Subject: Robot barista station for our coffee points

Hello,

We run coffee points in malls, stations and exhibition halls, and can't find enough staff who pour good latte art. We want a dual-arm robotic coffee barista station: an open counter where one arm holds the cup, the other pours the milk, and guests watch. An attendant sets out cups and refills. We plan to buy 200 stations a year.

With the arms at rest it must fit a space 1,250 mm wide, 1,450 mm deep and 1,800 mm high. Our crew rolls it into place, so it may weigh 450 kg at most, filled. The counter should stand 900 to 1,100 mm high and take 1,000 N from people leaning on it.

Sites give us two 230 V, 16 A sockets; draw no more than 4,000 W. Few have plumbing. Carry at least 15 L of fresh water, as much waste, and a 15 L milk fridge. If one vessel leaks, nothing may reach the floor or the electrics. Some sites reach 50 °C.

The espresso machine is ours: 424 mm wide, 590 deep, 600 high, 68 kg, 2,800 W, with M8 feet on a 340 x 290 mm pattern. Cups are 10 oz paper, 90 mm over the rim, 60 at the base, 93 high. The milk pitcher holds 450 ml; it must be rinsed between drinks and come off without tools for its daily wash.

Each arm must carry 3 kg at an ISO 9409-1-50-4-M6 tool face, so that we can add other tools later. Guests can touch the arms: they must stop on contact, hold still when power is cut, show no loose cables and be sealed to IP54.

We aim at 45,000 euros a station, without the espresso machine.

Regards,
Head of Operations

The designer's answer:

## What the pour and the site ask

The working loads are small: a full cup is 0.3 kg, a full pitcher 0.65 kg. The 3 kg for later tools sizes the arms. In plan, the coffee outlet lies 596 mm from an arm's base axis: √(440² + 402²).

Power: 2,800 W for the machine, 2 x 400 W for the arm controllers, 80 W for the fridge and about 150 W at 24 V make 3,830 W. That is 16.7 A, too much for one socket. One cord feeds the espresso machine, the other everything else.

## Choices that shape the station

| Question | Chosen | Rejected, and why |
|---|---|---|
| Arm mounting | 15 mm steel plates in the frame, reached through holes in the counter | On the 8 mm aluminium counter: per width, the steel plate is (15/8)³ x 3 = 20 times as stiff |
| Joint gear | Strain wave, 101:1 | Planetary: 5 arcmin of backlash moves the tool 1 mm at 660 mm |
| Joint sizes | Three | Large joints throughout: motors and gears weigh 0.55 kg more at each wrist joint, adding 9 N m to a fully used shoulder |
| Holding the cup | Open band under its rolled rim | Powered gripper: another drive, cable and dirt trap to pay for |
| Water vessels | On drawers | On a fixed floor: 300 mm would stay free above the barrel, but its suction lance reaches 475 mm down into it |
| Electrics | Rear bay behind a closed partition | Beside the tanks: a leak or an open door reaches mains parts |

## Arms that fold round the cup

Both arms are the same. The bases stand 880 mm apart. The upper arm lies 121 mm beside the base axis and the forearm comes back 119 mm, so it works almost in line with the base. Links of 266 and 256.5 mm, then 102 mm at the wrist, reach 624.5 mm from the shoulder to the last axis. The tool adds to that.

At worst the tool face is 522.5 + √(102² + 92²) = 660 mm from the shoulder. With estimated link masses:

Shoulder = 9.81 x (4.1 x 0.14 + 2.4 x 0.42 + 1.5 x 0.52 + 1.5 x 0.60 + 1.3 x 0.69 + 3 x 0.66) = 60 N m.

| Axis | Needed | Rated / peak | Brake at output |
|---|---|---|---|
| Base | no weight; 60 N m reaches 180°/s in about 0.2 s | 60 / 80 N m | 121 N m |
| Shoulder | 60 N m | 60 / 80 | 121 |
| Elbow | 29 N m | 30 / 60 | 61 |
| Wrist pitch | 7.3 N m | 8 / 28 | 30 |
| Wrist yaw | 4.4 N m | 8 / 28 | 30 |
| Tool roll | 0.5 N m with the pitcher | 8 / 28 | 30 |

The large motor's 0.95 N m gives 0.95 x 101 x 0.7 = 67 N m. Brake figures are slip torque times ratio. A crossed-roller bearing in each reducer carries the next link; its tilting load must be confirmed with the supplier. The 70 x 3 mm upper arm tube sees 80 N m / 10,100 mm³ = 8 N/mm² at peak.

## One joint, repeated twelve times

Reducer and motor enter from the output end; brake, encoders and drive board from the cap end. Wires run through a 13 mm bore and inside the links, from board to board, so none shows. Every link seam is a spigot in an H7 bore with a dowel, radial M3 screws and an O-ring. A silicone band covers the screw heads.

## Cup, pitcher and rinse

The band's bore is 84.4 mm at the top, so the 90 mm rim overhangs it by 2.8 mm a side. Its mouth, about 74 mm wide, passes round the 60 mm foot; the arm then lifts.

The pitcher's handle drops into a grooved clamp. A spring plunger catches it and a thumb screw takes up the play. Between drinks the pitcher turns over above a spray nozzle in a basin whose floor falls 2° to its drain.

## Keeping water away from mains

Under the wet bay's vessels and hoses lies a tray of 1,010 x 792 x 38 mm, or 30 L. The largest vessel holds 20 L. Each drawer runs out 330 mm, which brings the vessel's neck clear of the counter. The switch bay opens only by two screwed rear covers. Stop buttons and door contacts cut both arm supplies, the espresso machine, pump and rinse valve; the spring-applied brakes then engage.

## Making 200 a year

The price aim rules out press tools for the cabinet and dies for the arm castings: 2,400 joint housings a year split over three sizes.

| Pieces | Material | Process and what it asks |
|---|---|---|
| Housings, bases, elbows | A356 | Sand cast with cores; stock on machined ends |
| Joint caps | PC-ABS | Injection moulded; draft, 2.2 mm walls |
| Output flanges | 7075-T6 | Turned, drilled |
| Collars, link tubes | 6061-T6 | Turned; sawn and reamed |
| Motor shafts | 42CrMo4 | Turned, ground seats |
| Cup cone; cup band | PA12; 6061-T6 | Powder printed; milled |
| Frame | S235, 40 x 40 x 2 mm tube | Sawn, welded, powder coated |
| Skins, doors, rear covers | DC01 | Laser cut; skins and doors bent |
| Counter and aprons | 5052-H32 | Laser cut; bar bent and welded on |
| Spill tray, basin, drawers | 304 | Laser cut, folded |

Motors, reducers, brakes, encoders, bearings, seals, controllers, fridge, pump, slides and switchgear are bought.

## Assembly and service

Weld and coat the frame, then slide in the spill tray with its drawers and fittings. Fit the partition, skins and covers, lower the counter, bolt down the espresso machine and hang the doors. Each arm is built outward from its base, and a joint's cap goes on once its harness is plugged in. Later, three screws open any joint. Hoses and float leads have loops that follow the drawers.

## Check against the brief

The model below still lacks three changes asked for here: a hotter-rated fridge, watertight drawers and a closed weep hole in each arm's base. It can't be released without them.

| Target | Verdict |
|---|---|
| 1,250 x 1,450 x 1,800 mm | Met: 1,130 x 1,313 x 1,600, over stop buttons and isolator handle |
| 450 kg, rolls | Estimated 400 kg filled, to be weighed; casters carry 4 x 150 kg |
| Counter height | Met: 1,000 mm |
| 1,000 N on the counter | To be tested, beside the basin and display openings |
| Two sockets, 4,000 W | Met: 3,830 W, as each arm controller caps its mains input at 400 W. Without the cap each arm may take 48 V x 20 A = 960 W in short peaks: 2,800 + 2 x 960 + 80 + 150 = 4,950 W. The cap may slow quick moves; to be tested with both arms moving |
| Water, waste, milk | Met: 18, 20 and 20 L |
| One vessel leaking | Floor, mains parts, 24 V pump and rinse valve: met by volume with the drawers shut (30 L tray). The largest vessel fills it about 25 mm deep; fridge, pump and valve would stand in that water, so all three are on 50 mm skids. Both vessels together would overfill the tray. With a drawer out: missed, as its vessel stands beyond the tray and the drawer is open at its corners; each drawer must become a watertight tub that holds its vessel's content |
| 50 °C | Missed: the milk fridge holds its temperature only up to 32 to 43 °C ambient. One rated for the wet bay's air at a 50 °C site must replace it; its price, size and power have to be worked out, and it may draw at most 4,000 - 2,800 - 2 x 400 - 150 = 250 W. Arms to be tested. The switch bay's air gets hotter still: its temperature has to be worked out against the ratings of controllers, computer and switchgear |
| Espresso machine | Met: four M8 bolts through the counter |
| Cup | Fits; grip in motion to be tested |
| Pitcher | Tool-free removal met; rinsing to be tested |
| 3 kg at the ISO face | To be tested: the shoulder has no margin at full stretch, elbow and wrist pitch have little, and a load held further out must be lighter. Before release the links have to be weighed and the motors' torque at 50 °C worked out; a joint that falls short needs a larger motor and gear |
| Stop on contact | To be tested; sensed from motor current |
| Hold without power | Torque met by calculation: every brake exceeds its load. To be tested: how far a joint moves before its brake's pin catches |
| No loose cables | Met |
| IP54 | To be tested, once a drain plug with a membrane closes the 4 mm weep hole in each base: it opens into the vented cabinet, and IP5X must keep out a 1 mm wire |
| 200 a year | Processes chosen for it |
| 45,000 euros | Not costed: bought parts, castings and sheet work have to be priced and added up; shared joints, sand castings, plain sheet work and the passive cup band serve it |

One more trade-off: the joints have no hard stops, so the controller alone limits travel and cable twist. As a fault there could drive an arm into a guest or tear its wires, the arm controllers and drive boards are specified with safety-rated limits on joint angle, speed and contact force that cut motor and brake power, which may raise their price. That they act on a fault is to be tested.

design.py (build123d, millimetres) builds the pieces and their assembly, and ends with product, the parts list, where each made piece names the folder of its shop programs. Its other words: bodies: what moves as one, the first standing still; joins: how the copies of a body hold; joints: a tree, each at 0 in the pose drawn; stops: copies that meet at the end of a range; couples: gears, screws, belts and cables; cables: drawn only; order: each copy with the way it comes from, and how far; show: about six seconds of the product at work; carries: the load of its use; yearly: how many are made in a year; spec: the ratings, loads, sizes and flows of such a product; drives: what moves each axis; tools: tool points with their payload; tolerances: datums, sizes and fits that matter, by piece. Part 1 of 5:

FILE: design.py
"""Dual-arm latte-art coffee station: two six-axis arms and an espresso machine on a counter cabinet."""
import math
from collections import defaultdict
from dataclasses import dataclass, replace
from functools import cache

from build123d import *


# ---------------------------------------------------------------- sizes of the arm
UPPER_ARM, FOREARM, ELBOW_OFFSET, SHOULDER_HEIGHT = 266, 256.5, 119, 157
WALL, NECK_STEP, BAND_STEP, BLEND = 4.5, 0.5, 1, 6  # housing wall; neck and band seat lie this far under the barrel
SLANT, CAP_LOW, CAP_WALL, CAP_DRAFT, CAP_ROUND, CAP_BEAD = 14, 13, 2.2, 1.5, 3, 0.6
CAP_SCREWS = ((60, 30), (180, 40), (300, 30))  # angle from the branch, screw length
CAP_SCREW_INSET, CAP_SCREW_SINK, CAP_SCREW_GRIP, FACET_ANGLE, FACET_SLOPE = 6, 3, 6, 120, 14
GASKET, GASKET_SQUEEZED, GASKET_WIDTH, GASKET_TAB, GASKET_HOLE = 1, 0.8, 4, 5, 3.6
SPIGOT, SPIGOT_PLAY, LEAD_IN, RUN_GAP, MOUTH_LEDGE = 9, 0.08, 0.5, 0.5, 7  # every seam: an H7 bore and a spigot
BAND_WIDTH, BAND_WALL, BAND_STRETCH, SEAM_SCREW_SINK, SEAM_TAP, DOWEL_INSET, DOWEL_OUT = 8.5, 2.6, 0.9, 0.2, 6.5, 3.5, 3
SEAM_SCREW_AT, O_RING, O_RING_AT, GLAND_WIDE, GLAND_DEEP = -4.8, 1.5, -1.5, 2, 1.15  # an O-ring seals each seam outside its screws
FLANGE_TOP, FLANGE_FLOOR, FLANGE_RIM, FLANGE_BOSS, BOSS_END = 4.5, -4, 10, 12, -13  # output flange
TUBE_FOOT, TUBE_SEAT, TUBE_PRESS = -12, 8.5, 0.03  # the cable tube's seat in the flange's boss
OUTPUT_SEAL, OUTPUT_SEAL_STEP, OUTPUT_SEAL_TOP = 4, 1, 8.8  # its width; its seat is this much wider than the reducer's, and this deep
SPLINE_FACE, SPLINE_THICK, OUTER_RING_THICK, HAT_THICK, ADAPTER_THICK = 3, 6.5, 12, 2.5, 4
GEAR_PLAY, ADAPTER_STEP, ADAPTER_PRESS = 0.01, 0.2, 0.03  # the reducer's bore and the adapter plate's seat centre the wave generator in its gear
HUB_BOND, FLAT_BOND = 0.02, 0.06  # room for retaining compound in the hubs on the motor shaft, and at their flats
SHAFT, SHAFT_BORE, SHAFT_ENDS, SHAFT_NOSE, SHAFT_HUB, SHAFT_COLLAR, CABLE_TUBE, CABLE_BORE = 20, 16, 19, 18, 22, 26, 15, 13  # diameters
NOSE_TIP, NOSE_ROOT, CAM_FOOT, CAM_THICK, SHAFT_FLAT, WASHER_ROOM, BEARING_PRESS, BEARING_PLAY = -2.5, 1.2, 4, 11, 0.4, 1, 0.01, 0.1
LIP_SEAL, LIP_SEAL_WALL, NOSE_SEAL_AT, BUSH_BORE = 3, 3, -2, 11.8  # an XT30 plug, 11.5 across its corners, passes the bush
CLIP, CLIP_GROOVE, CLIP_SEAT, CLIP_LUG = 1.2, 1.5, 18, 13  # DIN 471 for a 19 mm shaft
JOURNAL, SHAFT_SEAL, NOSE_SEAL, HUB_BORE = SHAFT + BEARING_PRESS, SHAFT + 2 * LIP_SEAL_WALL, SHAFT_NOSE + 2 * LIP_SEAL_WALL, SHAFT_ENDS + HUB_BOND
# heights above the bulkhead, the same in all joints
BRAKE_EAR, BRAKE_HIGH, BRAKE_HUB, BRAKE_DISC, BRAKE_GAP, REAR_CLIP, SHAFT_END, ENCODER_FACE = 3, 9, 9.5, (3, 4.5), 1, 11.5, 14.2, 14
LONG_STANDOFF, SHORT_STANDOFF, ENCODER_EAR, ENCODER_HIGH, ENCODER_HUB_HIGH, ENCODER_SCREW, PCB = 12, 8, 1, 3, 7.4, 5.3, 1.6
ENCODER_AT = BRAKE_EAR + LONG_STANDOFF
BOARD_AT = ENCODER_AT + ENCODER_EAR + SHORT_STANDOFF
BOARD_TOP = BOARD_AT + PCB
PLATE_AT = BOARD_TOP + SHORT_STANDOFF
POST_CIRCLE, POST_START, POST_BOSS, POST_EYE, BRAKE_RADIUS, CABLE_PLATE = 27, 90, 4.5, 3.2, 20, 1  # standoffs of brake and boards
ENCODER_RADIUS, ENCODER_HUB, BOARD_RADIUS, BOARD_HOLE, BOARD_NOTCH, BOARD_FLAT = 18, 10.5, 33, 8, 5.5, 28.5
MOTOR_LEAD, BRAKE_LEAD, LEAD_CIRCLE, LEAD_NOTCH, LEAD_HOLE = 135, 240, 23.5, 3.5, 12  # angles at which the leads rise; the motor's plug passes the hole
LINK_WALL, UPPER_TUBE, FORE_TUBE, PLUG_LENGTH, GLUE_GAP = 3, 70, 62, 20, 0.15
LINK_PIN = {UPPER_TUBE: 180, FORE_TUBE: 90}  # angle of the flush dowels that clock a tube's two collars to each other
UPPER_COLLAR, FORE_COLLAR, ELBOW_BEND, ELBOW_REACH = 13, 5, 47, 57
FOOT_RADIUS, FOOT_THICK, FOOT_CIRCLE, BOLT_POCKET, FLARE_RADIUS, FLARE_START = 70, 17, 60, 9, 61, 43
BASE_ROOM, BASE_WEB, BASE_WEB_THICK, BASE_PLUG, WEEP, WEEP_AT = 45, 68, 7, 20, 4, 30  # a weep hole drains the web
TRIM_RADIUS, TRIM_HIGH, TRIM_SLOPE = 97.5, 12, 13
TOOL_BODY, TOOL_STEP, TOOL_FACE, TOOL_SOCKET_AT = 30, 35, 41, 19
TOOL_SOCKET, SOCKET_SEAT, SOCKET_POCKET, SOCKET_SPOT, SOCKET_WALL, SOCKET_BACK, SOCKET_NUT = 8, 34.5, 20, 16, 3.5, 8, 2.5  # the socket goes in from inside, with its harness on
ISO_OUTSIDE, ISO_CIRCLE, ISO_PILOT, ISO_DEPTH = 63, 50, 31.5, 6  # ISO 9409-1-50-4-M6
ADAPTER_HIGH, ADAPTER_SPIGOT, ADAPTER_SPIGOT_HIGH, COUNTERBORE, BOLT_SEAT = 12, 57, 9, 10.6, 4
CONE_START, CONE_END, CONE_TIP, CONE_DROP = 20, 75, 13, 17
CUP_RIM, CUP_BASE, CUP_HIGH, CUP_BEAD, CUP_WALL, CUP_AT = 90, 60, 93, 3.4, 0.6, 130  # trade 10 oz cup for 90 mm lids, measured over its rolled rim
CUP_BAND_HIGH, CUP_BAND_WALL, CUP_BAND_OPEN, CUP_BAND_ROUND, TANG_WIDE, TANG_DEEP, TANG_ROOT, TANG_SCREWS = 14, 3, 65, 5, 12, 24, 5.5, (6, 17)
PITCHER_AT, NOSE_LENGTH, NOSE_RADIUS, NOSE_SEAT, CONE_SEAM, CONE_SEAM_DEEP = 79, 42, 26, 18, 0.5, 0.4
CLAMP_WIDE, CLAMP_HIGH, CLAMP_THICK, CLAMP_CORNER, CLAMP_SCREW = 40, 42, 10, 3, 14.5
PITCHER_RIM, PITCHER_HIGH, PITCHER_AHEAD, PITCHER_ABOVE, HANDLE_WIDE, HANDLE_THICK = 42, 105, 72, 24, 18, 2
CLAMP_SLOT, CLAMP_GROOVE, THUMB_SCREW, THUMB_AT = HANDLE_WIDE + 0.4, HANDLE_THICK + 0.4, 10, 8  # the thumb screw lies under the handle
PLUNGER, PLUNGER_PIN, PLUNGER_STROKE, PLUNGER_AT, PLUNGER_NECK, PLUNGER_KNOB = 8, 4, 3, -11, 3, 8  # so does the index plunger that catches in the handle
TAN_SLANT, SEAM_SINK = math.tan(math.radians(SLANT)), 2.24 * 3 + 2 * SEAM_SCREW_SINK  # countersink of ISO 10642 M3


@dataclass(frozen=True)
class Size:
    """One size of joint. Its z runs from the output seam to the cap, its x along the branch."""
    name: str
    gear: float  # outside radius of the reducer, and radius of every spigot
    gear_top: float
    teeth: float  # pitch radius of the splines
    axis: float  # height of the branch
    branch: float  # length of the branch
    top: float
    screws: int  # in each seam
    bolts: tuple  # of the reducer: count in the fixed ring, count in the output ring, radius of the latter
    bulkhead: float  # height of its rear face
    series: str  # of the motor shaft's bearings
    bearing: tuple  # outside diameter, width, outside diameter of the inner ring
    bearing_flange: tuple  # of the rear one: diameter, width
    stator: tuple  # outside radius, inside radius, length
    torque: tuple  # rated and peak, N m

    barrel = property(lambda s: s.gear + WALL)
    neck = property(lambda s: s.barrel - NECK_STEP)
    band_seat = property(lambda s: s.barrel - BAND_STEP)
    rim = property(lambda s: s.top - CAP_LOW - s.barrel * TAN_SLANT)  # the cap's seam, on the axis
    cap_circle = property(lambda s: s.barrel - CAP_SCREW_INSET)
    fixed_circle = property(lambda s: s.gear - 3)
    fixed_bolts = property(lambda s: [polar(s.fixed_circle, a) for a in angles(s.bolts[0], 180 / s.bolts[0])])
    output_bolts = property(lambda s: [polar(s.bolts[2], a) for a in angles(s.bolts[1])])
    spline = property(lambda s: s.gear - 10)
    ring_foot = property(lambda s: s.gear_top - HAT_THICK - OUTER_RING_THICK)
    shoulder = property(lambda s: s.gear_top + ADAPTER_THICK)
    front_bearing = property(lambda s: s.shoulder + WASHER_ROOM)
    stator_foot = property(lambda s: s.front_bearing + s.bearing[1] + 1)
    stator_top = property(lambda s: s.stator_foot + s.stator[2])
    rear_bearing = property(lambda s: s.bulkhead - s.bearing[1])
    seal_seat = property(lambda s: s.gear + OUTPUT_SEAL_STEP)
    adapter_seat = property(lambda s: s.gear - ADAPTER_STEP)
    gland = property(lambda s: s.gear - GLAND_DEEP)


# motors and torques are estimates: 0.95 N m from the large motor gives 67 N m through 101:1 at 70%, and a size 20 gear bears 64 without pause
LARGE = Size("Large", 45, 32, 25.5, 60, 61, 123, 8, (12, 16, 31), 77, "6804", (32, 7, 23.8), (35, 1.5), (34.5, 21, 21), (60, 80))
MEDIUM = Size("Medium", 40, 29.5, 21.5, 54, 56, 112, 8, (12, 16, 27), 67.5, "6704", (27, 4, 22.2), (28.5, 0.8), (30, 18.5, 18), (30, 60))
SMALL = Size("Small", 35, 26.5, 18, 51, 51, 107, 6, (8, 8, 22), 62.5, "6704", (27, 4, 22.2), (28.5, 0.8), (25, 15.5, 16), (8, 28))  # all three wrist joints share one width of branch
SIZES = (LARGE, MEDIUM, SMALL)
SLIM = replace(SMALL, name="Forearm", gear=30)  # the seam between elbow and forearm


@dataclass(frozen=True)
class Connector:
    """A keyed socket on top of the drive board, and its plug."""
    name: str
    sold_as: str
    width: float
    thick: float
    length: float
    nose: float  # of the plug, in the socket
    grip: float  # of the plug, outside it
    pitch: float


XT30 = Connector("Power", "XT30", 10.2, 5.2, 13.1, 6, 6.4, 5)
MICRO_FIT = Connector("Motor", "Micro-Fit 3 pole", 9.7, 4.4, 8.9, 6.3, 7.7, 3)
GH3 = Connector("Bus", "JST GH 3 pole", 7, 4.2, 4.1, 2.4, 3.2, 1.25)
GH2 = Connector("Brake", "JST GH 2 pole", 5.8, 4.2, 4.1, 2.4, 3.2, 1.25)
SH7 = Connector("Encoder", "JST SH 7 pole", 9, 2.9, 4.3, 3, 2, 1)
SH2 = Connector("Thermistor", "JST SH 2 pole", 4, 2.9, 4.3, 3, 2, 1)
CONNECTORS, LYING = (XT30, MICRO_FIT, GH3, GH2, SH7, SH2), (XT30, MICRO_FIT)
SOCKET_HOLES = {XT30: ((0, -2.5, 1.9), (0, 2.5, 1.9)), MICRO_FIT: ((4.32, 0, 3),)}  # the large ones, for pins and peg: along, across, diameter
# x and y of each socket on the board, and the bearing of its mouth (of its long side, if it stands upright)
SOCKETS = {"tube power": (XT30, 9, -16.8, 180), "branch power": (XT30, 20.3, -6, 90), "tube bus": (GH3, -9.5, 26.3, 0), "branch bus": (GH3, 15.5, -18, 90),
           "motor": (MICRO_FIT, -21.2, 15.5, 270), "brake": (GH2, -8.3, -27.2, 0), "encoder": (SH7, 3, -27.2, 0), "thermistor": (SH2, -27.6, -7, 270)}
BASE_HIGH, ELBOW_DROP = SHOULDER_HEIGHT - LARGE.axis, ELBOW_OFFSET - MEDIUM.axis
UPPER_LENGTH = UPPER_ARM - LARGE.branch - MEDIUM.branch - 2 * UPPER_COLLAR
FORE_LENGTH = FOREARM - ELBOW_REACH - SMALL.branch - 2 * FORE_COLLAR
RATIO, SPEED, TRAVEL, ELBOW_TRAVEL, PAYLOAD = 101, 180, 175, 155, 3
AXES = ("base", "shoulder", "elbow", "wrist pitch", "wrist yaw", "tool roll")
POSE = {"left": (74, -1.5, 125.5, 121, 84, 22), "right": (100.5, 0.5, -105, -102, -104, 41)}
CYCLE = (
    (0.5, (-11, -2, 6, 7, 15, -22), (8, 2, 2.5, 2, -4.5, 24)),  # pour, while the cup comes upright
    (0.5, (-11, -2, 6, 7, 15, -22), (19, 2.5, 6.5, 6.5, -15.5, 49)),  # the pitcher lies level and runs empty, its spout over the middle of the cup
    (0.3, (-11, -2, 6, 7, 15, -22), (7.5, 2.5, 8, 8, -4, 24)),  # it tips back before they part
    (0.7, (-39.5, -1.5, 7.5, 9, 11.5, -22), (1, 7, -2, 3, 2, 95)),
    (0.5, (-39.5, 3.7, 10, 16.7, 11.5, -22), (3, -16, -19, -37, 0, 131)),  # cup served on the counter, pitcher upside down over the rinse nozzle
    (0.5, (-39.5, -1.5, 7.5, 9, 11.5, -22), (1, 7, -2, 3, 2, 95)),
    (1.0, (-4, -16, 9, -4, 66, -22), (4, 25, -31, -8, -50, -47)),
    (0.8, (35, 29, -41, -8, 42, -22), (-39, -11, 4, -10, -38, -41)),  # cup under the coffee outlet, pitcher under the milk wand
    (0.6, (-4, -16, 9, -4, 66, -22), (4, 25, -31, -8, -50, -41)),
    (0.6, (0, 0, 0, 0, 0, 0), (2, 14, -11, 3, -10, -10)),
    (0.4, (0, 0, 0, 0, 0, 0), (0, 0, 0, 0, 0, 0)))

# ---------------------------------------------------------------- sizes of the station
WIDTH, DEPTH, CORNER, COUNTER_TOP, COUNTER, COUNTER_BEVEL = 1130, 1280, 130, 1000, 8, 1.5
UNDER = COUNTER_TOP - COUNTER
ARM_X, ARM_Y, ARM_SEAT, ARM_PLATE, ARM_HOLE, ARM_PORT = 440, -314, 969, 15, 146, 90
SKIN_INSET, SKIN, SKIN_FOOT, SKIN_TOP, SKIN_RETURN = 6, 1.5, 60, 972, 40
RIB, RIB_WIDE, RIB_AT = 3, 60, 590  # welded into each skin, at this height and at its top edge
APRON_HIGH, APRON_THICK, APRON_GAP, LIGHT_HIGH, LIGHT_THICK, LIGHT_LEAD = 15, 4, 0.5, 4, 5, 20
TUBE, TUBE_WALL, TUBE_ROUND, POST_X, POST_Y, MID_RAIL, ARM_RAIL, BEARER = 40, 2, 4, 532, 420, 180, 335, 260
FRAME_FOOT, FOOT_PLATE, FOOT_PLATE_LONG, FOOT_PLATE_WIDE, CASTER_IN, FOOT_NUT = 120, 20, 170, 50, 110, 14.8
SKIN_SCREWS, PAN_SCREWS, PAN, PAN_X, PAN_LAP, RIVET_NUT, RIVET_NUT_LONG = (200, 550, 900), (-330, 0, 330), 2, 548, 10, 6, 10.5
PARTITION_X, PARTITION_MIDDLE, PARTITION_SCREWS = 516, 520, (-480, -240, 0, 240, 480)  # it shuts the switch bay off behind the rear posts
DOOR_GAP, DOOR_FLANGE, HINGE, HINGE_LONG, HINGE_HEIGHTS, CATCH_Y, CATCH_BLOCK, CATCH_SCREWS = 3, 14, 10, 40, (260, 800), 35, 12, (-15, 15)
STIFFENER, STIFFENER_WALL, STIFFENER_ROUND, STIFFENER_Y, STIFFENER_FOOT, STIFFENER_LONG = 30, 2, 4, 22, 190, 710  # tube along each door's free edge
LOCK, LOCK_LONG, LOCK_Y, LOCK_AT, LOCK_GRIP, CAM_LONG, CAM_PLATE, CAM_SQUARE = 22, 18, 100, 921, TUBE + 0.3, 45, 4, 8  # quarter-turn locks
PULL_Y, PULL_AT, PULL, PULL_BODY, PULL_SCREWS = 80, 820, (32, 104), (50, 112, 24), (-64, 64)  # a recessed pull in each door
VENT, VENT_PITCH, VENT_ROWS, DOOR_VENT, DOOR_VENT_Y, DOOR_VENT_AT = 5, 10, 11, 70, (110, 200, 290), (270, 670)  # slots; air enters the doors low and higher up, at the fridge's grille
EARTH_HEIGHT, DOOR_EARTH, SKIN_EARTH, COUNTER_EARTH, LUG, LUG_LONG = 700, (340, 380), 475, (-440, 330), 1, 22
TAB, TAB_THICK, TAB_X, TAB_Y, STUD_BASE, STUD_BASE_THICK = 36, 6, 240, (-140, 280), 30, 1
TRAY_Y, TRAY_WIDE, TRAY_DEEP, TRAY_THICK, BASIN_WIDE, BASIN_DEEP = -198, 400, 200, 2, 320, 160
BASIN_HIGH, GRATE_HOLE, GRATE_SLOT, GRATE_PITCH, GRATE_ARCS, GRATE = 70, 146, 3.5, 8, (80, 106, 132, 158), 3
BASIN_SHEET, LEDGE, NOZZLE_PAD, NOZZLE_PAD_THICK = 2, 6, 44, 6
BASIN_FALL, BASIN_WING, BASIN_STRIP, BASIN_SUNK, BASIN_SKIRT = 2, 3, 72, 1.5, 7  # degrees that the floor falls to the front, and from each side to a middle strip
SUMP_WIDE, SUMP_LONG, SUMP_LAP = 40, 46, 8  # the drain lies in a pocket at the floor's lowest place
NOZZLE, NOZZLE_HIGH, NOZZLE_THREAD, NOZZLE_TAIL, NOZZLE_BORE, NOZZLE_SEAL, SPRAY_TIP, DRAIN, DRAIN_AT = 12, 76, 17, 34, 6, 2, 30, 26, (0, -56)
DISPLAY_Y, DISPLAY_WIDE, DISPLAY_DEEP, BEZEL, GUIDE, GLASS, BEZEL_THICK, DISPLAY_STUD, DISPLAY_TRAY = -490, 375, 95, 6, 4, 3, 6, 205, 6
MACHINE_FRONT, MACHINE_WIDE, MACHINE_CHEEK, MACHINE_DEEP, MACHINE_HIGH = 10, 424, 16, 590, 600
MACHINE_FEET, MACHINE_PORTS, PORT = [(x, y) for x in (-170, 170) for y in (60, 350)], ((0, 70), (0, 260)), 50
RAIL_AT, RAIL_LONG, RAIL_SCREWS, EARTH_X, EARTH_AT = 720, 880, (-430, 0, 430), 470, 650
ENTRY_X, ENTRY_AT, ENTRY_CIRCLE, ENTRY_MIDDLE, ENTRY_RING = 250, 915, 16.5, 10, (9, 4, 4, 7, 4, 4, 5, 4, 4)  # two sealed cable entries in the partition, and their holes
FAN_X, FAN, FAN_THICK, FAN_SCREWS, FLOOR_FAN_Y, STOP_X, STOP_AT = 200, 120, 25, 105, -540, 400, 780
HATCH, HATCH_AT, COVER_LAP, COVER_SCREWS, COVER_EARTH = (800, 320), (325, 775), 20, (-410, -140, 140, 410), -330  # screwed covers of the switch bay, in the rear skin
CORD_X, ISOLATOR_X, ISOLATOR_AT, ISOLATOR, ISOLATOR_DEEP, ISOLATOR_NECK, SPINDLE = (400, 340), 180, 545, 72, 70, 8, 5  # mains inlets and isolator, between the covers
STUD_SEAT, DISPLAY_WELL = UNDER - STUD_BASE_THICK, COUNTER + STUD_BASE_THICK
FLOOR, NOZZLE_AT = FRAME_FOOT + TUBE + PAN, COUNTER_TOP - BASIN_HIGH + BASIN_SHEET + 0.8 * NOZZLE_SEAL
SKIN_X, SKIN_Y, SKIN_CORNER = WIDTH / 2 - SKIN_INSET, DEPTH / 2 - SKIN_INSET, CORNER - SKIN_INSET
FRAME_X, FRAME_Y, INNER_X, INNER_Y = POST_X + TUBE / 2, POST_Y + TUBE / 2, POST_X - TUBE / 2, POST_Y - TUBE / 2
PARTITION_FACE, PARTITION_RAILS, DOOR_FOOT = FRAME_Y + PAN, (FRAME_FOOT + TUBE / 2, PARTITION_MIDDLE, UNDER - TUBE / 2), FLOOR + DOOR_GAP
DOOR_WIDE, DOOR_HIGH = INNER_Y - 1.5 * DOOR_GAP, UNDER - TUBE - DOOR_GAP - DOOR_FOOT
LIGHT_AT, WET_SEAT = UNDER - APRON_HIGH - LIGHT_HIGH, FLOOR + STUD_BASE_THICK
SPILL_WIDE, SPILL_HIGH, SPILL_END = 792, 40, 505
# units in the spill tray: x, y of the middle, then length, width, height
FRIDGE, SKID_HIGH = (-255, 200, 420, 280, 480), 50
PUMP, ACCUMULATOR, FILTER, VALVE, LEAK = (205, 300, 180, 90, 150), (415, 300, 110, 110, 200), (415, 130, 90, 90, 280), (240, 130, 60, 40, 120), (60, 165, 50, 30, 15)
WET_UNITS = {"Fridge": FRIDGE, "Pump": PUMP, "Accumulator": ACCUMULATOR, "Water filter": FILTER, "Rinse valve": VALVE, "Leak sensor": LEAK}
CONTROLLER, CONTROLLER_X, CONTROLLER_EARS = (340, 260, 150), 180, [(u * 130, v * 140) for u in (-1, 1) for v in (-1, 1)]  # they hang on the partition, behind the lower cover
# a drawer behind each front door brings its barrel out from under the counter
DRAWER_X, DRAWER_Y, DRAWER_AT, DRAWER_LONG, DRAWER_WIDE, DRAWER_HIGH, DRAWER_GRIP, DRAWER_SCREWS = 350, -222, 206, 310, 288, 48, (100, 22), (-100, 0, 100)
SLIDE_LONG, SLIDE_HIGH, SLIDE_THICK, SLIDE_WEB, RUNNER_HIGH, RUNNER_THICK, SLIDE_TRAVEL, SLIDE_SCREWS = 450, 45, 12.7, 1.5, 24, 8, 330, (-200, 0, 200)
SLIDE_X, SLIDE_AT, SLIDE_BEARER, LIMBER, LIMBER_PITCH = SPILL_END - SLIDE_LONG / 2, DRAWER_AT + DRAWER_HIGH / 2, 3, 15, 150
BARREL_X, BARREL, BARREL_HIGH, BARREL_NECK, WASTE_HIGH, WASTE_NECK, BARREL_LID, UNIT_EAR = 337, 275, 490, 56, 410, 160, 12, 10
BARREL_FOOT, BARREL_HANDLE, COUPLING, LANCE_PLUG = DRAWER_AT + PAN, 108, 35, 22
WASTE_INLETS, WASTE_FLOAT = ((-35, 26), (35, 16)), 45  # y and diameter of the hoses' holes in the lid; x of its float switch
# units on the DIN rail: x, width, height, depth
SWITCHGEAR = {"Terminal block": (-360, 50, 60, 45), "Station breaker": (-301, 36, 85, 70), "Machine breaker": (-259, 36, 85, 70), "First contactor": (-217, 36, 85, 70),
              "Second contactor": (-175, 36, 85, 70), "Power supply": (-105, 86, 125, 129), "Fuse block": (-33, 40, 75, 55), "Safety relay": (17, 45, 100, 114),
              "Pump relay": (57, 18, 85, 70), "IO module": (107, 70, 100, 70), "Computer": (243, 190, 130, 65), "Router": (367, 45, 110, 90)}

UP, DOWN = (Align.CENTER, Align.CENTER, Align.MIN), (Align.CENTER, Align.CENTER, Align.MAX)
CUT = Mode.SUBTRACT
CORE = {3: 2.5, 4: 3.3, 5: 4.2, 6: 5, 8: 6.8, 12: 10.2, 16: 14}  # tap drills
PITCH = {3: 0.5, 4: 0.7, 5: 0.8, 6: 1, 8: 1.25, 12: 1.75, 16: 2}


# ---------------------------------------------------------------- sketches and holes
def polar(radius, angle):
    return radius * math.cos(math.radians(angle)), radius * math.sin(math.radians(angle))


def angles(count, start=0):
    return [start + 360 * k / count for k in range(count)]


def outline(points, plane=Plane.XZ):
    """A closed sketch through the points; on Plane.XZ they are (radius, height)."""
    with BuildSketch(plane) as sketch:
        with BuildLine():
            Polyline(*points, close=True)
        make_face()
    return sketch.sketch


def ring(inner, outer, foot, top):
    return outline([(inner, foot), (outer, foot), (outer, top), (inner, top)])


@dataclass(frozen=True)
class Drilled:
    """A drilled hole: d across to depth, with a thread or a countersink at its mouth."""
    at: tuple
    along: tuple
    d: float
    depth: float
    tap: float = 0
    tap_depth: float = 0
    sink: float = 0
    reamed: bool = False
    fine: float = 0  # pitch, where it isn't the coarse one


def tapped(at, along, size, tap_depth, depth=None):
    return Drilled(at, along, CORE[size], depth or tap_depth + 2 * PITCH[size], size, tap_depth)


def drill(holes):
    """Cuts the holes from the part that is being built."""
    for h in holes:
        r = h.d / 2
        wide = max(h.sink, h.tap, h.d) / 2
        mouth = [] if wide == r else [(wide, h.tap_depth), (r, h.tap_depth)] if h.tap else [(wide, 0), (r, wide - r)]
        profile = [(0, -0.01), (wide, -0.01), *mouth, (r, h.depth), (0, h.depth + 0.6 * r)]
        plane = Plane(h.at, z_dir=h.along)
        revolve(outline(profile, Plane(h.at, x_dir=plane.x_dir, z_dir=-plane.y_dir)), Axis(h.at, h.along), mode=CUT)


def radial(radius, angle, z):
    """Mouth and direction of a hole that points at the z axis."""
    return (*polar(radius, angle), z), (*polar(-1, angle), 0)


def carried(holes, frame):
    plane = Plane(frame)
    return [replace(h, at=tuple(plane.from_local_coords(h.at)), along=tuple(plane.from_local_coords(h.along) - plane.origin)) for h in holes]


# ---------------------------------------------------------------- the seam between two links
def seam_angles(s):
    return angles(s.screws, 180 / s.screws)


def mouth_room(s):
    """What is machined from a mouth whose face is z = 0: bore, lead-in and band seat."""
    return [outline([(0, -SPIGOT), (s.gear, -SPIGOT), (s.gear, -LEAD_IN), (s.gear + LEAD_IN, 0), (0, 0)]),
            ring(s.band_seat, s.barrel + 1, -BAND_WIDTH, 0)]


def mouth_holes(s):
    screws = [Drilled(*radial(s.band_seat, a, SEAM_SCREW_AT), 3.4, WALL, sink=SEAM_SINK) for a in seam_angles(s)]
    return [*screws, Drilled((s.gear - DOWEL_INSET, 0, -SPIGOT), (0, 0, -1), 3.2, DOWEL_OUT + 0.5)]


def spigot_holes(s):
    screws = [tapped(*radial(s.gear - SPIGOT_PLAY / 2, a, SEAM_SCREW_AT), 3, SEAM_TAP) for a in seam_angles(s)]
    return [*screws, Drilled((s.gear - DOWEL_INSET, 0, -SPIGOT), (0, 0, 1), 3, 6, reamed=True)]


def spigot_profile(s):
    r = s.gear - SPIGOT_PLAY / 2
    return [(r - LEAD_IN, -SPIGOT), (r, LEAD_IN - SPIGOT), (r, RUN_GAP)]


GLAND = (O_RING_AT - GLAND_WIDE / 2, O_RING_AT + GLAND_WIDE / 2)


def cut_gland(s):
    revolve(ring(s.gland, s.gear, *GLAND), Axis.Z, mode=CUT)


def o_ring_bore(s):
    return 2 * (s.gear - O_RING)


def make_o_ring(s):
    """At its free size; the gland stretches it by 1% and squeezes it by 23%."""
    with BuildPart() as seal:
        Torus((o_ring_bore(s) + O_RING) / 2, O_RING / 2)
    return seal.part


def branch_frame(s):
    return Location((s.branch, 0, s.axis), (0, 90, 0))


def cut_mouth(s, frame):
    for room in mouth_room(s):
        revolve(frame * room, Axis(frame.position, Plane(frame).z_dir), mode=CUT)
    drill(carried(mouth_holes(s), frame))


def make_band(s):
    """Silicone band at its free size; it is stretched over the screws of a seam."""
    bore = s.band_seat - BAND_STRETCH
    with BuildPart() as band:
        revolve(ring(bore, bore + BAND_WALL, 0.1 - BAND_WIDTH, -0.1), Axis.Z)
    return band.part


# ---------------------------------------------------------------- joint: made pieces
def slanted(height):
    return Plane((0, 0, height), x_dir=(1, 0, TAN_SLANT), z_dir=(-TAN_SLANT, 0, 1))


@cache
def housing_skin(s, stock=0):
    """Barrel and blended branch, with stock on the three ends; the neck steps in along a slanted line."""
    across = Plane((0, 0, s.axis), x_dir=(0, 0, 1), z_dir=(1, 0, 0))
    with BuildPart() as step:
        revolve(ring(s.neck, s.barrel + 1, -s.top, s.axis), Axis.Z)
        split(bisect_by=slanted(s.barrel * TAN_SLANT + 3), keep=Keep.BOTTOM)
        with BuildSketch(across):
            Circle(s.barrel + BLEND)
        extrude(amount=s.branch, mode=CUT)
    with BuildPart() as skin:
        Cylinder(s.barrel, 4 * s.top, rotation=(0, 0, 180))
        with BuildSketch(across):
            Circle(s.neck)
        extrude(amount=s.branch + stock)
        fillet(skin.edges().filter_by(GeomType.BSPLINE), BLEND)
        split(bisect_by=Plane.XY.offset(RUN_GAP - stock), keep=Keep.TOP)
        split(bisect_by=slanted(s.rim - GASKET_SQUEEZED + stock), keep=Keep.BOTTOM)
        add(step.part, mode=CUT)
    return skin.part


@cache
def housing_room(s):
    """The cored room behind the bulkhead and in the branch."""
    with BuildPart() as room:
        with BuildSketch(Plane.YZ.offset(s.barrel / 2)):
            with Locations((0, s.axis)):
                Circle(s.gear - MOUTH_LEDGE)
        extrude(amount=s.branch)
        Cylinder(s.barrel - 1, s.shoulder + 11, align=UP, mode=CUT)
        Cylinder(s.stator[0] + 4, s.bulkhead + 1, align=UP, mode=CUT)
        with PolarLocations(POST_CIRCLE, 3, POST_START):
            Cylinder(POST_BOSS, s.bulkhead + 1, align=UP, mode=CUT)
        with BuildSketch(Plane.YZ.offset(s.branch + BOSS_END - 2)):
            with Locations((0, s.axis)):
                Circle(FLANGE_BOSS + 2)
        extrude(amount=-BOSS_END)
        revolve(ring(0, s.gear, s.bulkhead, s.top + 5), Axis.Z)
        with Locations(*[(*polar(s.cap_circle, a), s.bulkhead) for a, _ in CAP_SCREWS]):
            Cylinder(4, s.top, align=UP, mode=CUT)
    return room.part


def housing_bores(s):
    """Diameter and depth of each step, from the output end: seal, reducer, adapter plate, stator, winding room, bearing."""
    return [(2 * s.seal_seat, OUTPUT_SEAL_TOP), (2 * s.gear, s.gear_top + LEAD_IN), (2 * s.adapter_seat, s.shoulder), (2 * s.stator[0], s.stator_top),
            (2 * s.stator[0] - 3, s.stator_top + 1), (s.bearing[0], s.bulkhead)]


def cap_tap_top(s, length):
    return s.top - CAP_SCREW_SINK - length + CAP_SCREW_GRIP


def housing_holes(s):
    return {"reducer": [tapped((*spot, s.shoulder), (0, 0, 1), 3, 7.5) for spot in s.fixed_bolts],
            "posts": [tapped((*polar(POST_CIRCLE, a), s.bulkhead), (0, 0, -1), 3, 6) for a in angles(3, POST_START)],
            "lead": [Drilled((*polar(s.bearing_flange[0] / 2 + 1.5 + LEAD_HOLE / 2, MOTOR_LEAD), s.bulkhead), (0, 0, -1), LEAD_HOLE, s.bulkhead - s.stator_top - 0.5)],
            "cap": [tapped((*polar(s.cap_circle, a), cap_tap_top(s, n)), (0, 0, -1), 3, CAP_SCREW_GRIP + 1) for a, n in CAP_SCREWS]}


@cache
def make_housing(s):
    with BuildPart() as housing:
        add(housing_skin(s))
        add(housing_room(s), mode=CUT)
        for d, depth in housing_bores(s):
            Cylinder(d / 2, depth, align=UP, mode=CUT)
        with Locations((0, 0, s.bulkhead)):
            Cylinder(s.bearing_flange[0] / 2 + 0.15, s.bearing_flange[1] + BEARING_PLAY, align=DOWN, mode=CUT)
        revolve(outline([(0, RUN_GAP), (s.seal_seat + LEAD_IN, RUN_GAP), (s.seal_seat - 1, RUN_GAP + LEAD_IN + 1), (0, RUN_GAP + LEAD_IN + 1)]), Axis.Z, mode=CUT)
        cut_mouth(s, branch_frame(s))
        with Locations(*[(*polar(s.cap_circle, a), cap_tap_top(s, n)) for a, n in CAP_SCREWS]):
            Cylinder(1.8, 20, align=UP, mode=CUT)
        for holes in housing_holes(s).values():
            drill(holes)
    return housing.part


def cap_dome(s, inset):
    """The cap's outside, or with an inset its inside: a drafted drum with a round edge and one facet."""
    high = CAP_LOW + 2 * s.barrel * TAN_SLANT + 2
    with BuildPart() as dome:
        with BuildSketch(Plane.XY.offset(s.top - high)):
            Circle(s.barrel - CAP_BEAD - inset)
        extrude(amount=high - inset, taper=CAP_DRAFT)
        fillet(dome.edges().sort_by(Axis.Z)[-1], CAP_ROUND - inset)
        lean = math.tan(math.radians(FACET_SLOPE))
        split(bisect_by=Plane((*polar(0.7 * s.barrel, FACET_ANGLE), s.top - inset), z_dir=(*polar(lean, FACET_ANGLE), 1)), keep=Keep.BOTTOM)
    return dome.part


@cache
def cap_room(s):
    with BuildPart() as room:
        add(cap_dome(s, CAP_WALL))
        with BuildSketch(Plane.XY.offset(s.top)):
            with Locations(*[polar(s.cap_circle, a) for a, _ in CAP_SCREWS]):
                Circle(4.4)
        extrude(amount=-45, taper=0.75, mode=CUT)
    return room.part


def cap_pins(s):
    """The three screw holes, which widen toward the rim."""
    with BuildPart() as pins:
        with Locations(*[(*polar(s.cap_circle, a), s.top - CAP_SCREW_SINK) for a, _ in CAP_SCREWS]):
            Cone(2.05, 1.65, 42, align=DOWN)
    return pins.part


@cache
def make_cap(s):
    with BuildPart() as cap:
        with BuildSketch(slanted(s.rim)):
            Ellipse((s.barrel + CAP_BEAD) / math.cos(math.radians(SLANT)), s.barrel + CAP_BEAD)
        with BuildSketch(slanted(s.rim + 3)):
            Ellipse((s.barrel + CAP_BEAD - 0.1) / math.cos(math.radians(SLANT)), s.barrel + CAP_BEAD - 0.1)
        loft()
        add(cap_dome(s, 0))
        add(cap_room(s), mode=CUT)
        split(bisect_by=slanted(s.rim), keep=Keep.TOP)
        with Locations(*[(*polar(s.cap_circle, a), s.top - CAP_SCREW_SINK) for a, _ in CAP_SCREWS]):
            Cone(3.2, 3.4, CAP_SCREW_SINK + 1, align=UP, mode=CUT)
        add(cap_pins(s), mode=CUT)
    return cap.part


def make_gasket(s):
    stretch = 1 / math.cos(math.radians(SLANT))
    screws = [(x * stretch, y) for x, y in (polar(s.cap_circle, a) for a, _ in CAP_SCREWS)]
    with BuildPart() as gasket:
        with BuildSketch():
            Ellipse(s.barrel * stretch, s.barrel)
            Ellipse((s.barrel - GASKET_WIDTH) * stretch, s.barrel - GASKET_WIDTH, mode=CUT)
            with Locations(*screws):
                Circle(GASKET_TAB)
                Circle(GASKET_HOLE / 2, mode=CUT)
        extrude(amount=GASKET)
    return gasket.part


def shaft_grooves(s):
    return (CAM_FOOT - CLIP_GROOVE, CAM_FOOT), (s.bulkhead + REAR_CLIP, s.bulkhead + REAR_CLIP + CLIP_GROOVE)


def shaft_flats(s):
    return (NOSE_ROOT, CAM_FOOT + CAM_THICK), (s.bulkhead - 0.3, s.bulkhead + SHAFT_END)


def shaft_profile(s):
    bore, nose, end, seat, hub, collar = (d / 2 for d in (SHAFT_BORE, SHAFT_NOSE, SHAFT_ENDS, JOURNAL, SHAFT_HUB, SHAFT_COLLAR))
    (_, cam), (step, top), front, rotor = *shaft_flats(s), s.front_bearing + s.bearing[1], s.stator_top - 2
    grooves = [[(end, a), (CLIP_SEAT / 2, a), (CLIP_SEAT / 2, b), (end, b)] for a, b in shaft_grooves(s)]
    return [(bore, NOSE_TIP), (nose - 0.3, NOSE_TIP), (nose, NOSE_TIP + LEAD_IN), (nose, NOSE_ROOT), (end - 0.2, NOSE_ROOT), (end, NOSE_ROOT + 0.2), *grooves[0],
            (end, cam), (seat - 0.2, cam), (seat, cam + 0.3), (seat, front), (hub - 0.2, front), (hub, front + 0.3), (hub, rotor), (collar, rotor), (collar, rotor + 2),
            (hub, rotor + 2), (hub, s.rear_bearing), (seat, s.rear_bearing), (seat, step - 0.3), (seat - 0.2, step), (end, step), *grooves[1],
            (end, top - 0.2), (end - 0.2, top), (bore, top)]


def make_shaft(s):
    """Hollow motor shaft. Wave generator, brake hub and encoder ring are bonded to its ground ends; flats clock them and two circlips back them up. Its nose runs in a seal."""
    with BuildPart() as shaft:
        revolve(outline(shaft_profile(s)), Axis.Z)
        for foot, top in shaft_flats(s):
            with Locations((SHAFT_ENDS / 2 - SHAFT_FLAT, 0, foot)):
                Box(2, SHAFT, top - foot, align=(Align.MIN, Align.CENTER, Align.MIN), mode=CUT)
    return shaft.part


def adapter_profile(s):
    rim, seat, top, web = s.adapter_seat + ADAPTER_PRESS / 2, s.bearing[0] / 2, s.front_bearing + s.bearing[1], SHAFT_HUB / 2
    return [(SHAFT_SEAL / 2 + 0.3, s.gear_top), (rim - 0.3, s.gear_top), (rim, s.gear_top + 0.3), (rim, s.shoulder - 0.3), (rim - 0.3, s.shoulder),
            (seat + 3, s.shoulder), (seat + 3, top), (seat + 0.3, top), (seat, top - 0.3), (seat, s.shoulder), (web, s.shoulder),
            (web, s.gear_top + LIP_SEAL), (SHAFT_SEAL / 2, s.gear_top + LIP_SEAL), (SHAFT_SEAL / 2, s.gear_top + 0.3)]


def adapter_holes(s):
    return [Drilled((*spot, s.gear_top), (0, 0, 1), 3.4, ADAPTER_THICK + 0.5) for spot in s.fixed_bolts]


def make_adapter_plate(s):
    """Pressed into a seat of its own, it carries the floating front bearing on its wave washer, and the lip seal between reducer and motor."""
    with BuildPart() as plate:
        revolve(outline(adapter_profile(s)), Axis.Z)
        drill(adapter_holes(s))
    return plate.part


def flange_profile(s):
    """From the reducer's side inward: pilot of the spline, room for the circlip, seat of the nose seal, socket of the cable tube."""
    rim, pilot, room, seat, socket, bore = s.gear - SPIGOT_PLAY / 2, s.spline + 0.02, CLIP_LUG + 0.5, NOSE_SEAL / 2, CABLE_TUBE / 2, CABLE_BORE / 2
    seal_top, relief = NOSE_SEAL_AT + LIP_SEAL, TUBE_FOOT + TUBE_SEAT
    return [(bore + 0.3, BOSS_END), (FLANGE_BOSS - 1, BOSS_END), (FLANGE_BOSS, BOSS_END + 1), (FLANGE_BOSS, -SPIGOT), *spigot_profile(s)[:2],
            (rim, FLANGE_TOP - 0.3), (rim - 0.3, FLANGE_TOP), (pilot + 0.3, FLANGE_TOP), (pilot, FLANGE_TOP - 0.3),
            (pilot, SPLINE_FACE), (room, SPLINE_FACE), (room, seal_top + 0.5), (seat + 0.3, seal_top + 0.5), (seat, seal_top), (seat, NOSE_SEAL_AT),
            (SHAFT_NOSE / 2 + 0.7, NOSE_SEAL_AT), (SHAFT_NOSE / 2 + 0.7, relief), (socket + 0.3, relief), (socket, relief - 0.3), (socket, TUBE_FOOT), (bore, TUBE_FOOT), (bore, BOSS_END + 0.3)]


def flange_holes(s):
    through = [Drilled((*spot, SPLINE_FACE), (0, 0, -1), 3.4, SPLINE_FACE - FLANGE_FLOOR + 0.5) for spot in s.output_bolts]
    return through + spigot_holes(s)


def make_output_flange(s):
    """Joins the circular spline, on flange sealant, to the next link."""
    with BuildPart() as flange:
        revolve(outline(flange_profile(s)), Axis.Z)
        revolve(ring(FLANGE_BOSS, s.gear - FLANGE_RIM, -SPIGOT, FLANGE_FLOOR), Axis.Z, mode=CUT)
        cut_gland(s)
        drill(flange_holes(s))
    return flange.part


def tube_span(s):
    return TUBE_FOOT, s.bulkhead + BOARD_TOP + 2


def make_cable_tube(s):
    """Shields the wires from the motor shaft and the boards, and brings the output angle to the encoder. Its foot is ground to a press fit."""
    with BuildPart() as tube:
        revolve(ring(CABLE_BORE / 2, CABLE_TUBE / 2, *tube_span(s)), Axis.Z)
        revolve(ring(CABLE_BORE / 2, (CABLE_TUBE + TUBE_PRESS) / 2, TUBE_FOOT, TUBE_FOOT + TUBE_SEAT), Axis.Z)
    return tube.part


def spider(hub, width):
    """A hub with three arms to the standoffs."""
    with BuildSketch() as sketch:
        Circle(hub)
        with PolarLocations(POST_CIRCLE / 2, 3, POST_START):
            SlotCenterToCenter(POST_CIRCLE, width)
        with PolarLocations(POST_CIRCLE, 3, POST_START):
            Circle(POST_EYE)
            Circle(1.7, mode=CUT)
    return sketch.sketch


def make_cable_plate():
    """Its grommet keeps the wires in the middle of the cable tube; they are tied to its arms."""
    with BuildPart() as plate:
        extrude(spider(CABLE_TUBE / 2 + 3, 4), amount=CABLE_PLATE)
        Hole(CABLE_TUBE / 2)
    return plate.part


def make_drive_board():
    """Notched for the cap's columns and the joint's own leads, and flat toward the branch, where the harness passes."""
    with BuildPart() as board:
        with BuildSketch():
            Circle(BOARD_RADIUS)
            Circle(BOARD_HOLE, mode=CUT)
            with Locations(*[polar(SMALL.cap_circle, a) for a, _ in CAP_SCREWS]):
                Circle(BOARD_NOTCH, mode=CUT)
            with Locations(*[polar(BOARD_RADIUS, a) for a in (MOTOR_LEAD, BRAKE_LEAD)]):
                Circle(LEAD_NOTCH, mode=CUT)
            with Locations((BOARD_FLAT + 5, 0)):
                Rectangle(10, 40, mode=CUT)
            with PolarLocations(POST_CIRCLE, 3, POST_START):
                Circle(1.6, mode=CUT)
            for c, x, y, bearing in SOCKETS.values():
                for along, across, d in SOCKET_HOLES.get(c, ()):
                    with Locations(Pos(x, y) * Rot(0, 0, bearing) * Pos(along, across)):
                        Circle(d / 2, mode=CUT)
        extrude(amount=PCB)
    return board.part


# ---------------------------------------------------------------- joint: bought pieces
def make_turned(profile):
    with BuildPart() as piece:
        revolve(outline(profile), Axis.Z)
    return piece.part


def make_ring(inner, outer, foot, top):
    return make_turned([(inner, foot), (outer, foot), (outer, top), (inner, top)])


def make_keyed(profile, foot, top):
    """A hub whose bore has the motor shaft's flat."""
    with BuildPart() as hub:
        revolve(outline(profile), Axis.Z)
        with Locations((SHAFT_ENDS / 2 - SHAFT_FLAT + FLAT_BOND, 0, foot)):
            Box(1, 6, top - foot, align=(Align.MIN, Align.CENTER, Align.MIN))
    return hub.part


def make_stator(s):
    outer, inner, foot, top = s.stator[0] - 0.02, s.stator[1], s.stator_foot, s.stator_top
    return make_turned([(inner + 1, foot), (outer - 1.5, foot), (outer - 1.5, foot + 3), (outer, foot + 3), (outer, top), (inner + 1, top),
                        (inner + 1, top - 2), (inner, top - 2), (inner, foot + 2), (inner + 1, foot + 2)])


def make_rotor(s):
    return make_ring(SHAFT_HUB / 2 + 0.02, s.stator[1] - 0.5, s.stator_foot + 2, s.stator_top - 2)


def ball_row(s, play):
    """The balls, drawn as one ridge on the inner ring."""
    land, ridge, z = s.bearing[2] / 2 + 4 * play, s.bearing[2] / 2 + 0.8 + play, s.bearing[1] / 2
    return [(land, 0), (land, z - 0.8 - play), (ridge, z - 0.8 - play), (ridge, z + 0.8 + play), (land, z + 0.8 + play), (land, 2 * z)]


def make_inner_ring(s):
    return make_turned([(SHAFT / 2, 0), *ball_row(s, 0), (SHAFT / 2, s.bearing[1])])


def make_outer_ring(s, flanged=False):
    r, width, (d, thick) = s.bearing[0] / 2, s.bearing[1], s.bearing_flange
    return make_turned([(r, 0), *ball_row(s, 0.08), *([(d / 2, width), (d / 2, width - thick), (r, width - thick)] if flanged else [(r, width)])])


def make_wave_washer(s):
    return make_ring(s.bearing[2] / 2 + 0.8, s.bearing[0] / 2 - 0.1, 0, WASHER_ROOM)


def make_lip_seal(lip, seat, thick):
    """Its open side, toward the grease, lies on z = 0."""
    return make_turned([(lip, 0.5), (lip + 0.8, 0.5), (lip + 1.2, thick - 1), (seat - 1, thick - 1), (seat - 1, 0), (seat, 0), (seat, thick), (lip + 0.6, thick), (lip, 1.2)])


def make_circlip():
    with BuildPart() as clip:
        with BuildSketch():
            with Locations((0.5, 0)):
                Circle(CLIP_SEAT / 2 + 2)
            with Locations((2.4 - CLIP_LUG, -2.4), (2.4 - CLIP_LUG, 2.4)):
                Circle(2)
                Circle(1, mode=CUT)
            Circle(CLIP_SEAT / 2, mode=CUT)
            Rectangle(CLIP_LUG, 1, align=(Align.MAX, Align.CENTER), mode=CUT)
        extrude(amount=CLIP)
    return clip.part


def raceway(s, play):
    r, z = s.gear - 8.5 + play, s.ring_foot + OUTER_RING_THICK / 2
    return [(r, z - 2.5), (r + 2.5, z), (r, z + 2.5)]


def make_roller_outer_ring(s):
    race, top = raceway(s, 0.05), s.gear_top - HAT_THICK
    with BuildPart() as piece:
        revolve(outline([(race[0][0], s.ring_foot), *race, (race[0][0], top), (s.gear - GEAR_PLAY / 2, top), (s.gear - GEAR_PLAY / 2, s.ring_foot)]), Axis.Z)
        with Locations(*s.fixed_bolts):
            Hole(1.7, 50)
    return piece.part


def roller_threads(s):
    return [tapped((*spot, SPLINE_FACE + SPLINE_THICK), (0, 0, 1), 3, 8) for spot in s.output_bolts]


def make_roller_inner_ring(s):
    race, foot, top = raceway(s, 0), SPLINE_FACE + SPLINE_THICK, s.gear_top - HAT_THICK - 0.5
    with BuildPart() as piece:
        revolve(outline([(race[0][0], foot), *race, (race[0][0], top), (s.teeth + 0.5, top), (s.teeth + 0.5, foot)]), Axis.Z)
        drill(roller_threads(s))
    return piece.part


def make_circular_spline(s):
    with BuildPart() as piece:
        revolve(ring(s.teeth + 0.05, s.spline, SPLINE_FACE, SPLINE_FACE + SPLINE_THICK), Axis.Z)
        with Locations(*s.output_bolts):
            Hole(1.7, 50)
    return piece.part


def make_flexspline(s):
    hat, boss = s.gear_top - HAT_THICK, s.gear - 7
    with BuildPart() as piece:
        revolve(outline([(s.teeth - 0.6, CAM_FOOT), (s.teeth, CAM_FOOT), (s.teeth, s.gear_top - 1.2), (boss, s.gear_top - 1.2), (boss, hat),
                         (s.gear - GEAR_PLAY / 2, hat), (s.gear - GEAR_PLAY / 2, s.gear_top), (boss, s.gear_top), (boss, s.gear_top - 0.6), (s.teeth - 0.6, s.gear_top - 0.6)]), Axis.Z)
        with Locations(*s.fixed_bolts):
            Hole(1.7, 50)
    return piece.part


def make_wave_generator(s):
    bore, cam, top = HUB_BORE / 2, s.teeth - 0.65, CAM_FOOT + CAM_THICK
    return make_keyed([(bore, CAM_FOOT), (cam, CAM_FOOT), (cam, CAM_FOOT + 6), (bore + 3, CAM_FOOT + 6), (bore + 3, top), (bore, top)], CAM_FOOT, top)


def make_brake_magnet():
    """Its face keeps the rear bearing's flange in the bulkhead."""
    with BuildPart() as brake:
        extrude(spider(BRAKE_RADIUS, 6), amount=BRAKE_EAR)
        Cylinder(BRAKE_RADIUS, BRAKE_HIGH - 0.5, align=UP)
        with Locations(Rot(0, 0, BRAKE_LEAD) * Pos(LEAD_CIRCLE - 1.5, 0, 1)):
            Box(7, 6, 5, align=UP)
        Hole(SHAFT_HUB / 2 + 1.5, 20)
        revolve(ring(0, BRAKE_RADIUS - 2, BRAKE_DISC[0] - BRAKE_GAP, BRAKE_DISC[1] + BRAKE_GAP), Axis.Z, mode=CUT)
    return brake.part


def make_brake_disc():
    bore, hub, rim, (foot, top) = HUB_BORE / 2, SHAFT_HUB / 2, BRAKE_RADIUS - 3, BRAKE_DISC
    return make_keyed([(bore, 0), (hub, 0), (hub, foot), (rim, foot), (rim, top), (hub, top), (hub, BRAKE_HUB), (bore, BRAKE_HUB)], 0, BRAKE_HUB)

def make_motor_encoder():
    bore, recess = HUB_BORE / 2, CLIP_LUG + 1
    return make_keyed([(bore, BRAKE_HUB), (ENCODER_RADIUS, BRAKE_HUB), (ENCODER_RADIUS, ENCODER_FACE), (recess, ENCODER_FACE), (recess, REAR_CLIP), (bore, REAR_CLIP)], BRAKE_HUB, REAR_CLIP)


def encoder_race(play):
    r, z = ENCODER_HUB + play, ENCODER_HIGH / 2
    return [(r, 0), (r, z - 0.6), (r + 0.6, z), (r, z + 0.6), (r, ENCODER_HIGH)]


def make_encoder_body():
    """Its own bearing holds the disc to the head; three spring ears take up the cable tube's run-out. A second head, underneath, reads the motor's ring."""
    with BuildPart() as body:
        extrude(spider(ENCODER_RADIUS, 6), amount=ENCODER_EAR)
        Cylinder(ENCODER_RADIUS, ENCODER_HIGH, align=UP)
        revolve(outline([(0, 0), *encoder_race(0.05), (0, ENCODER_HIGH)]), Axis.Z, mode=CUT)
    return body.part


ENCODER_SET_SCREW = tapped(*radial(ENCODER_HUB, 180, ENCODER_SCREW), 3, ENCODER_HUB - CABLE_TUBE / 2 + 0.5)


def make_encoder_hub():
    bore = CABLE_TUBE / 2 + 0.015
    with BuildPart() as hub:
        revolve(outline([(bore, 0), *encoder_race(0), (ENCODER_HUB, ENCODER_HUB_HIGH), (bore, ENCODER_HUB_HIGH)]), Axis.Z)
        drill([ENCODER_SET_SCREW])
    return hub.part


def make_cable_bush():
    """Lines the flange's bore and the mouth of the cable tube."""
    return make_stepped((CABLE_TUBE + 1, BOSS_END - 1, BOSS_END), (CABLE_BORE - 0.1, BOSS_END, BOSS_END + 5), bore=BUSH_BORE)


def connector_nose(c, tight=0):
    """One corner is cut off as the key."""
    with BuildSketch() as sketch:
        Rectangle(c.width - 1.4 + tight, c.thick - 1.2 + tight)
        chamfer(sketch.vertices().sort_by(Axis.X)[-2:].sort_by(Axis.Y)[-1], 0.8)
    return sketch.sketch


def make_socket(c):
    """Its mouth lies on z = 0 and faces up; its contacts are left out."""
    with BuildPart() as socket:
        Box(c.width, c.thick, c.length, align=DOWN)
        extrude(connector_nose(c), amount=-c.nose, mode=CUT)
    return socket.part


def make_plug(c):
    """The grip of its contacts is drawn as a tight nose."""
    with BuildPart() as plug:
        Box(c.width - 0.4, c.thick - 0.4, c.grip, align=UP)
        extrude(connector_nose(c, 0.04), amount=-c.nose)
    return plug.part


def make_standoff(length, stud):
    with BuildPart() as standoff:
        with BuildSketch():
            RegularPolygon(2.5, 6, major_radius=False, rotation=30)
        extrude(amount=length)
        Cylinder(1.5, stud, align=DOWN)
        with Locations((0, 0, length)):
            Cylinder(1.5, 6.5, align=DOWN, mode=CUT)
    return standoff.part


# ---------------------------------------------------------------- standard parts
def make_screw(d, length, head, key, top):
    with BuildPart() as screw:
        revolve(outline([(0, -length), (0.4 * d, -length), (d / 2, 0.1 * d - length), *head, (0, top)]), Axis.Z)
        with BuildSketch(Plane.XY.offset(top)):
            RegularPolygon(key / 2, 6, major_radius=False)
        extrude(amount=-0.4 * d, mode=CUT)
    return screw.part


def make_cap_screw(d, length):
    r, key = {3: (2.75, 2.5), 4: (3.5, 3), 5: (4.25, 4), 6: (5, 5), 8: (6.5, 6)}[d]
    return make_screw(d, length, [(d / 2, 0), (r, 0), (r, 0.9 * d), (r - 0.1 * d, d)], key, d)


def make_button_screw(d, length):
    r, key = {3: (2.85, 2), 4: (3.8, 2.5)}[d]
    return make_screw(d, length, [(d / 2, 0), (r, 0), (r, 0.1 * d), (0.75 * r, 0.38 * d), (0.45 * r, 0.55 * d)], key, 0.55 * d)


def make_countersunk_screw(d, length):
    return make_screw(d, length, [(d / 2, -0.62 * d), (1.12 * d, 0)], {3: 2, 4: 2.5}[d], 0)


def make_set_screw(d, length):
    return make_screw(d, length, [(d / 2, 0)], d / 2, 0)


def make_nut(d, flats, high):
    with BuildPart() as nut:
        with BuildSketch():
            RegularPolygon(flats / 2, 6, major_radius=False)
            Circle(d / 2, mode=CUT)
        extrude(amount=high)
    return nut.part


def make_flange_nut():
    """DIN 6926 M6."""
    with BuildPart() as nut:
        add(make_nut(6, 10, 9.1))
        revolve(ring(3, 7.1, 0, 1.1), Axis.Z)
    return nut.part


def make_rivet_nut():
    """As set; the bulge behind the sheet is left out."""
    return make_turned([(2.3, 0), (RIVET_NUT / 2, 0), (RIVET_NUT / 2, -RIVET_NUT_LONG), (2, -RIVET_NUT_LONG), (2, 6 - RIVET_NUT_LONG), (2.3, 6 - RIVET_NUT_LONG)])


def make_weld_stud():
    return make_stepped((6, -17, -STUD_BASE_THICK), (STUD_BASE, -STUD_BASE_THICK, 0))


def make_earth_lug():
    with BuildPart() as lug:
        Cylinder(6, LUG, align=UP)
        Box(LUG_LONG, 6, LUG, align=(Align.MIN, Align.CENTER, Align.MIN))
        with Locations((LUG_LONG - 4, 0)):
            Box(8, 6, 5, align=UP)
        Hole(3.2)
    return lug.part


def make_dowel(d, length):
    return make_turned([(0, 0), (0.4 * d, 0), (d / 2, 0.1 * d), (d / 2, length - 0.1 * d), (0.4 * d, length), (0, length)])


def make_stepped(*steps, bore=0):
    """A round bought part from (diameter, foot, top) steps."""
    return make_turned([(bore / 2, steps[0][1]), *[(d / 2, z) for d, foot, top in steps for z in (foot, top)], (bore / 2, steps[-1][2])])


# ---------------------------------------------------------------- links
@cache
def base_skin(stock=0):
    with BuildPart() as skin:
        with BuildSketch(Plane.XZ):
            with BuildLine():
                waist = (LARGE.neck, BASE_HIGH - 16)
                Polyline(waist, (LARGE.neck, BASE_HIGH + stock), (0, BASE_HIGH + stock), (0, -stock), (FOOT_RADIUS, -stock),
                         (FOOT_RADIUS, FOOT_THICK), (FLARE_RADIUS, FOOT_THICK + 3), (FLARE_RADIUS, FLARE_START))
                RadiusArc((FLARE_RADIUS, FLARE_START), waist, 110)
            make_face()
        revolve(axis=Axis.Z)
    return skin.part
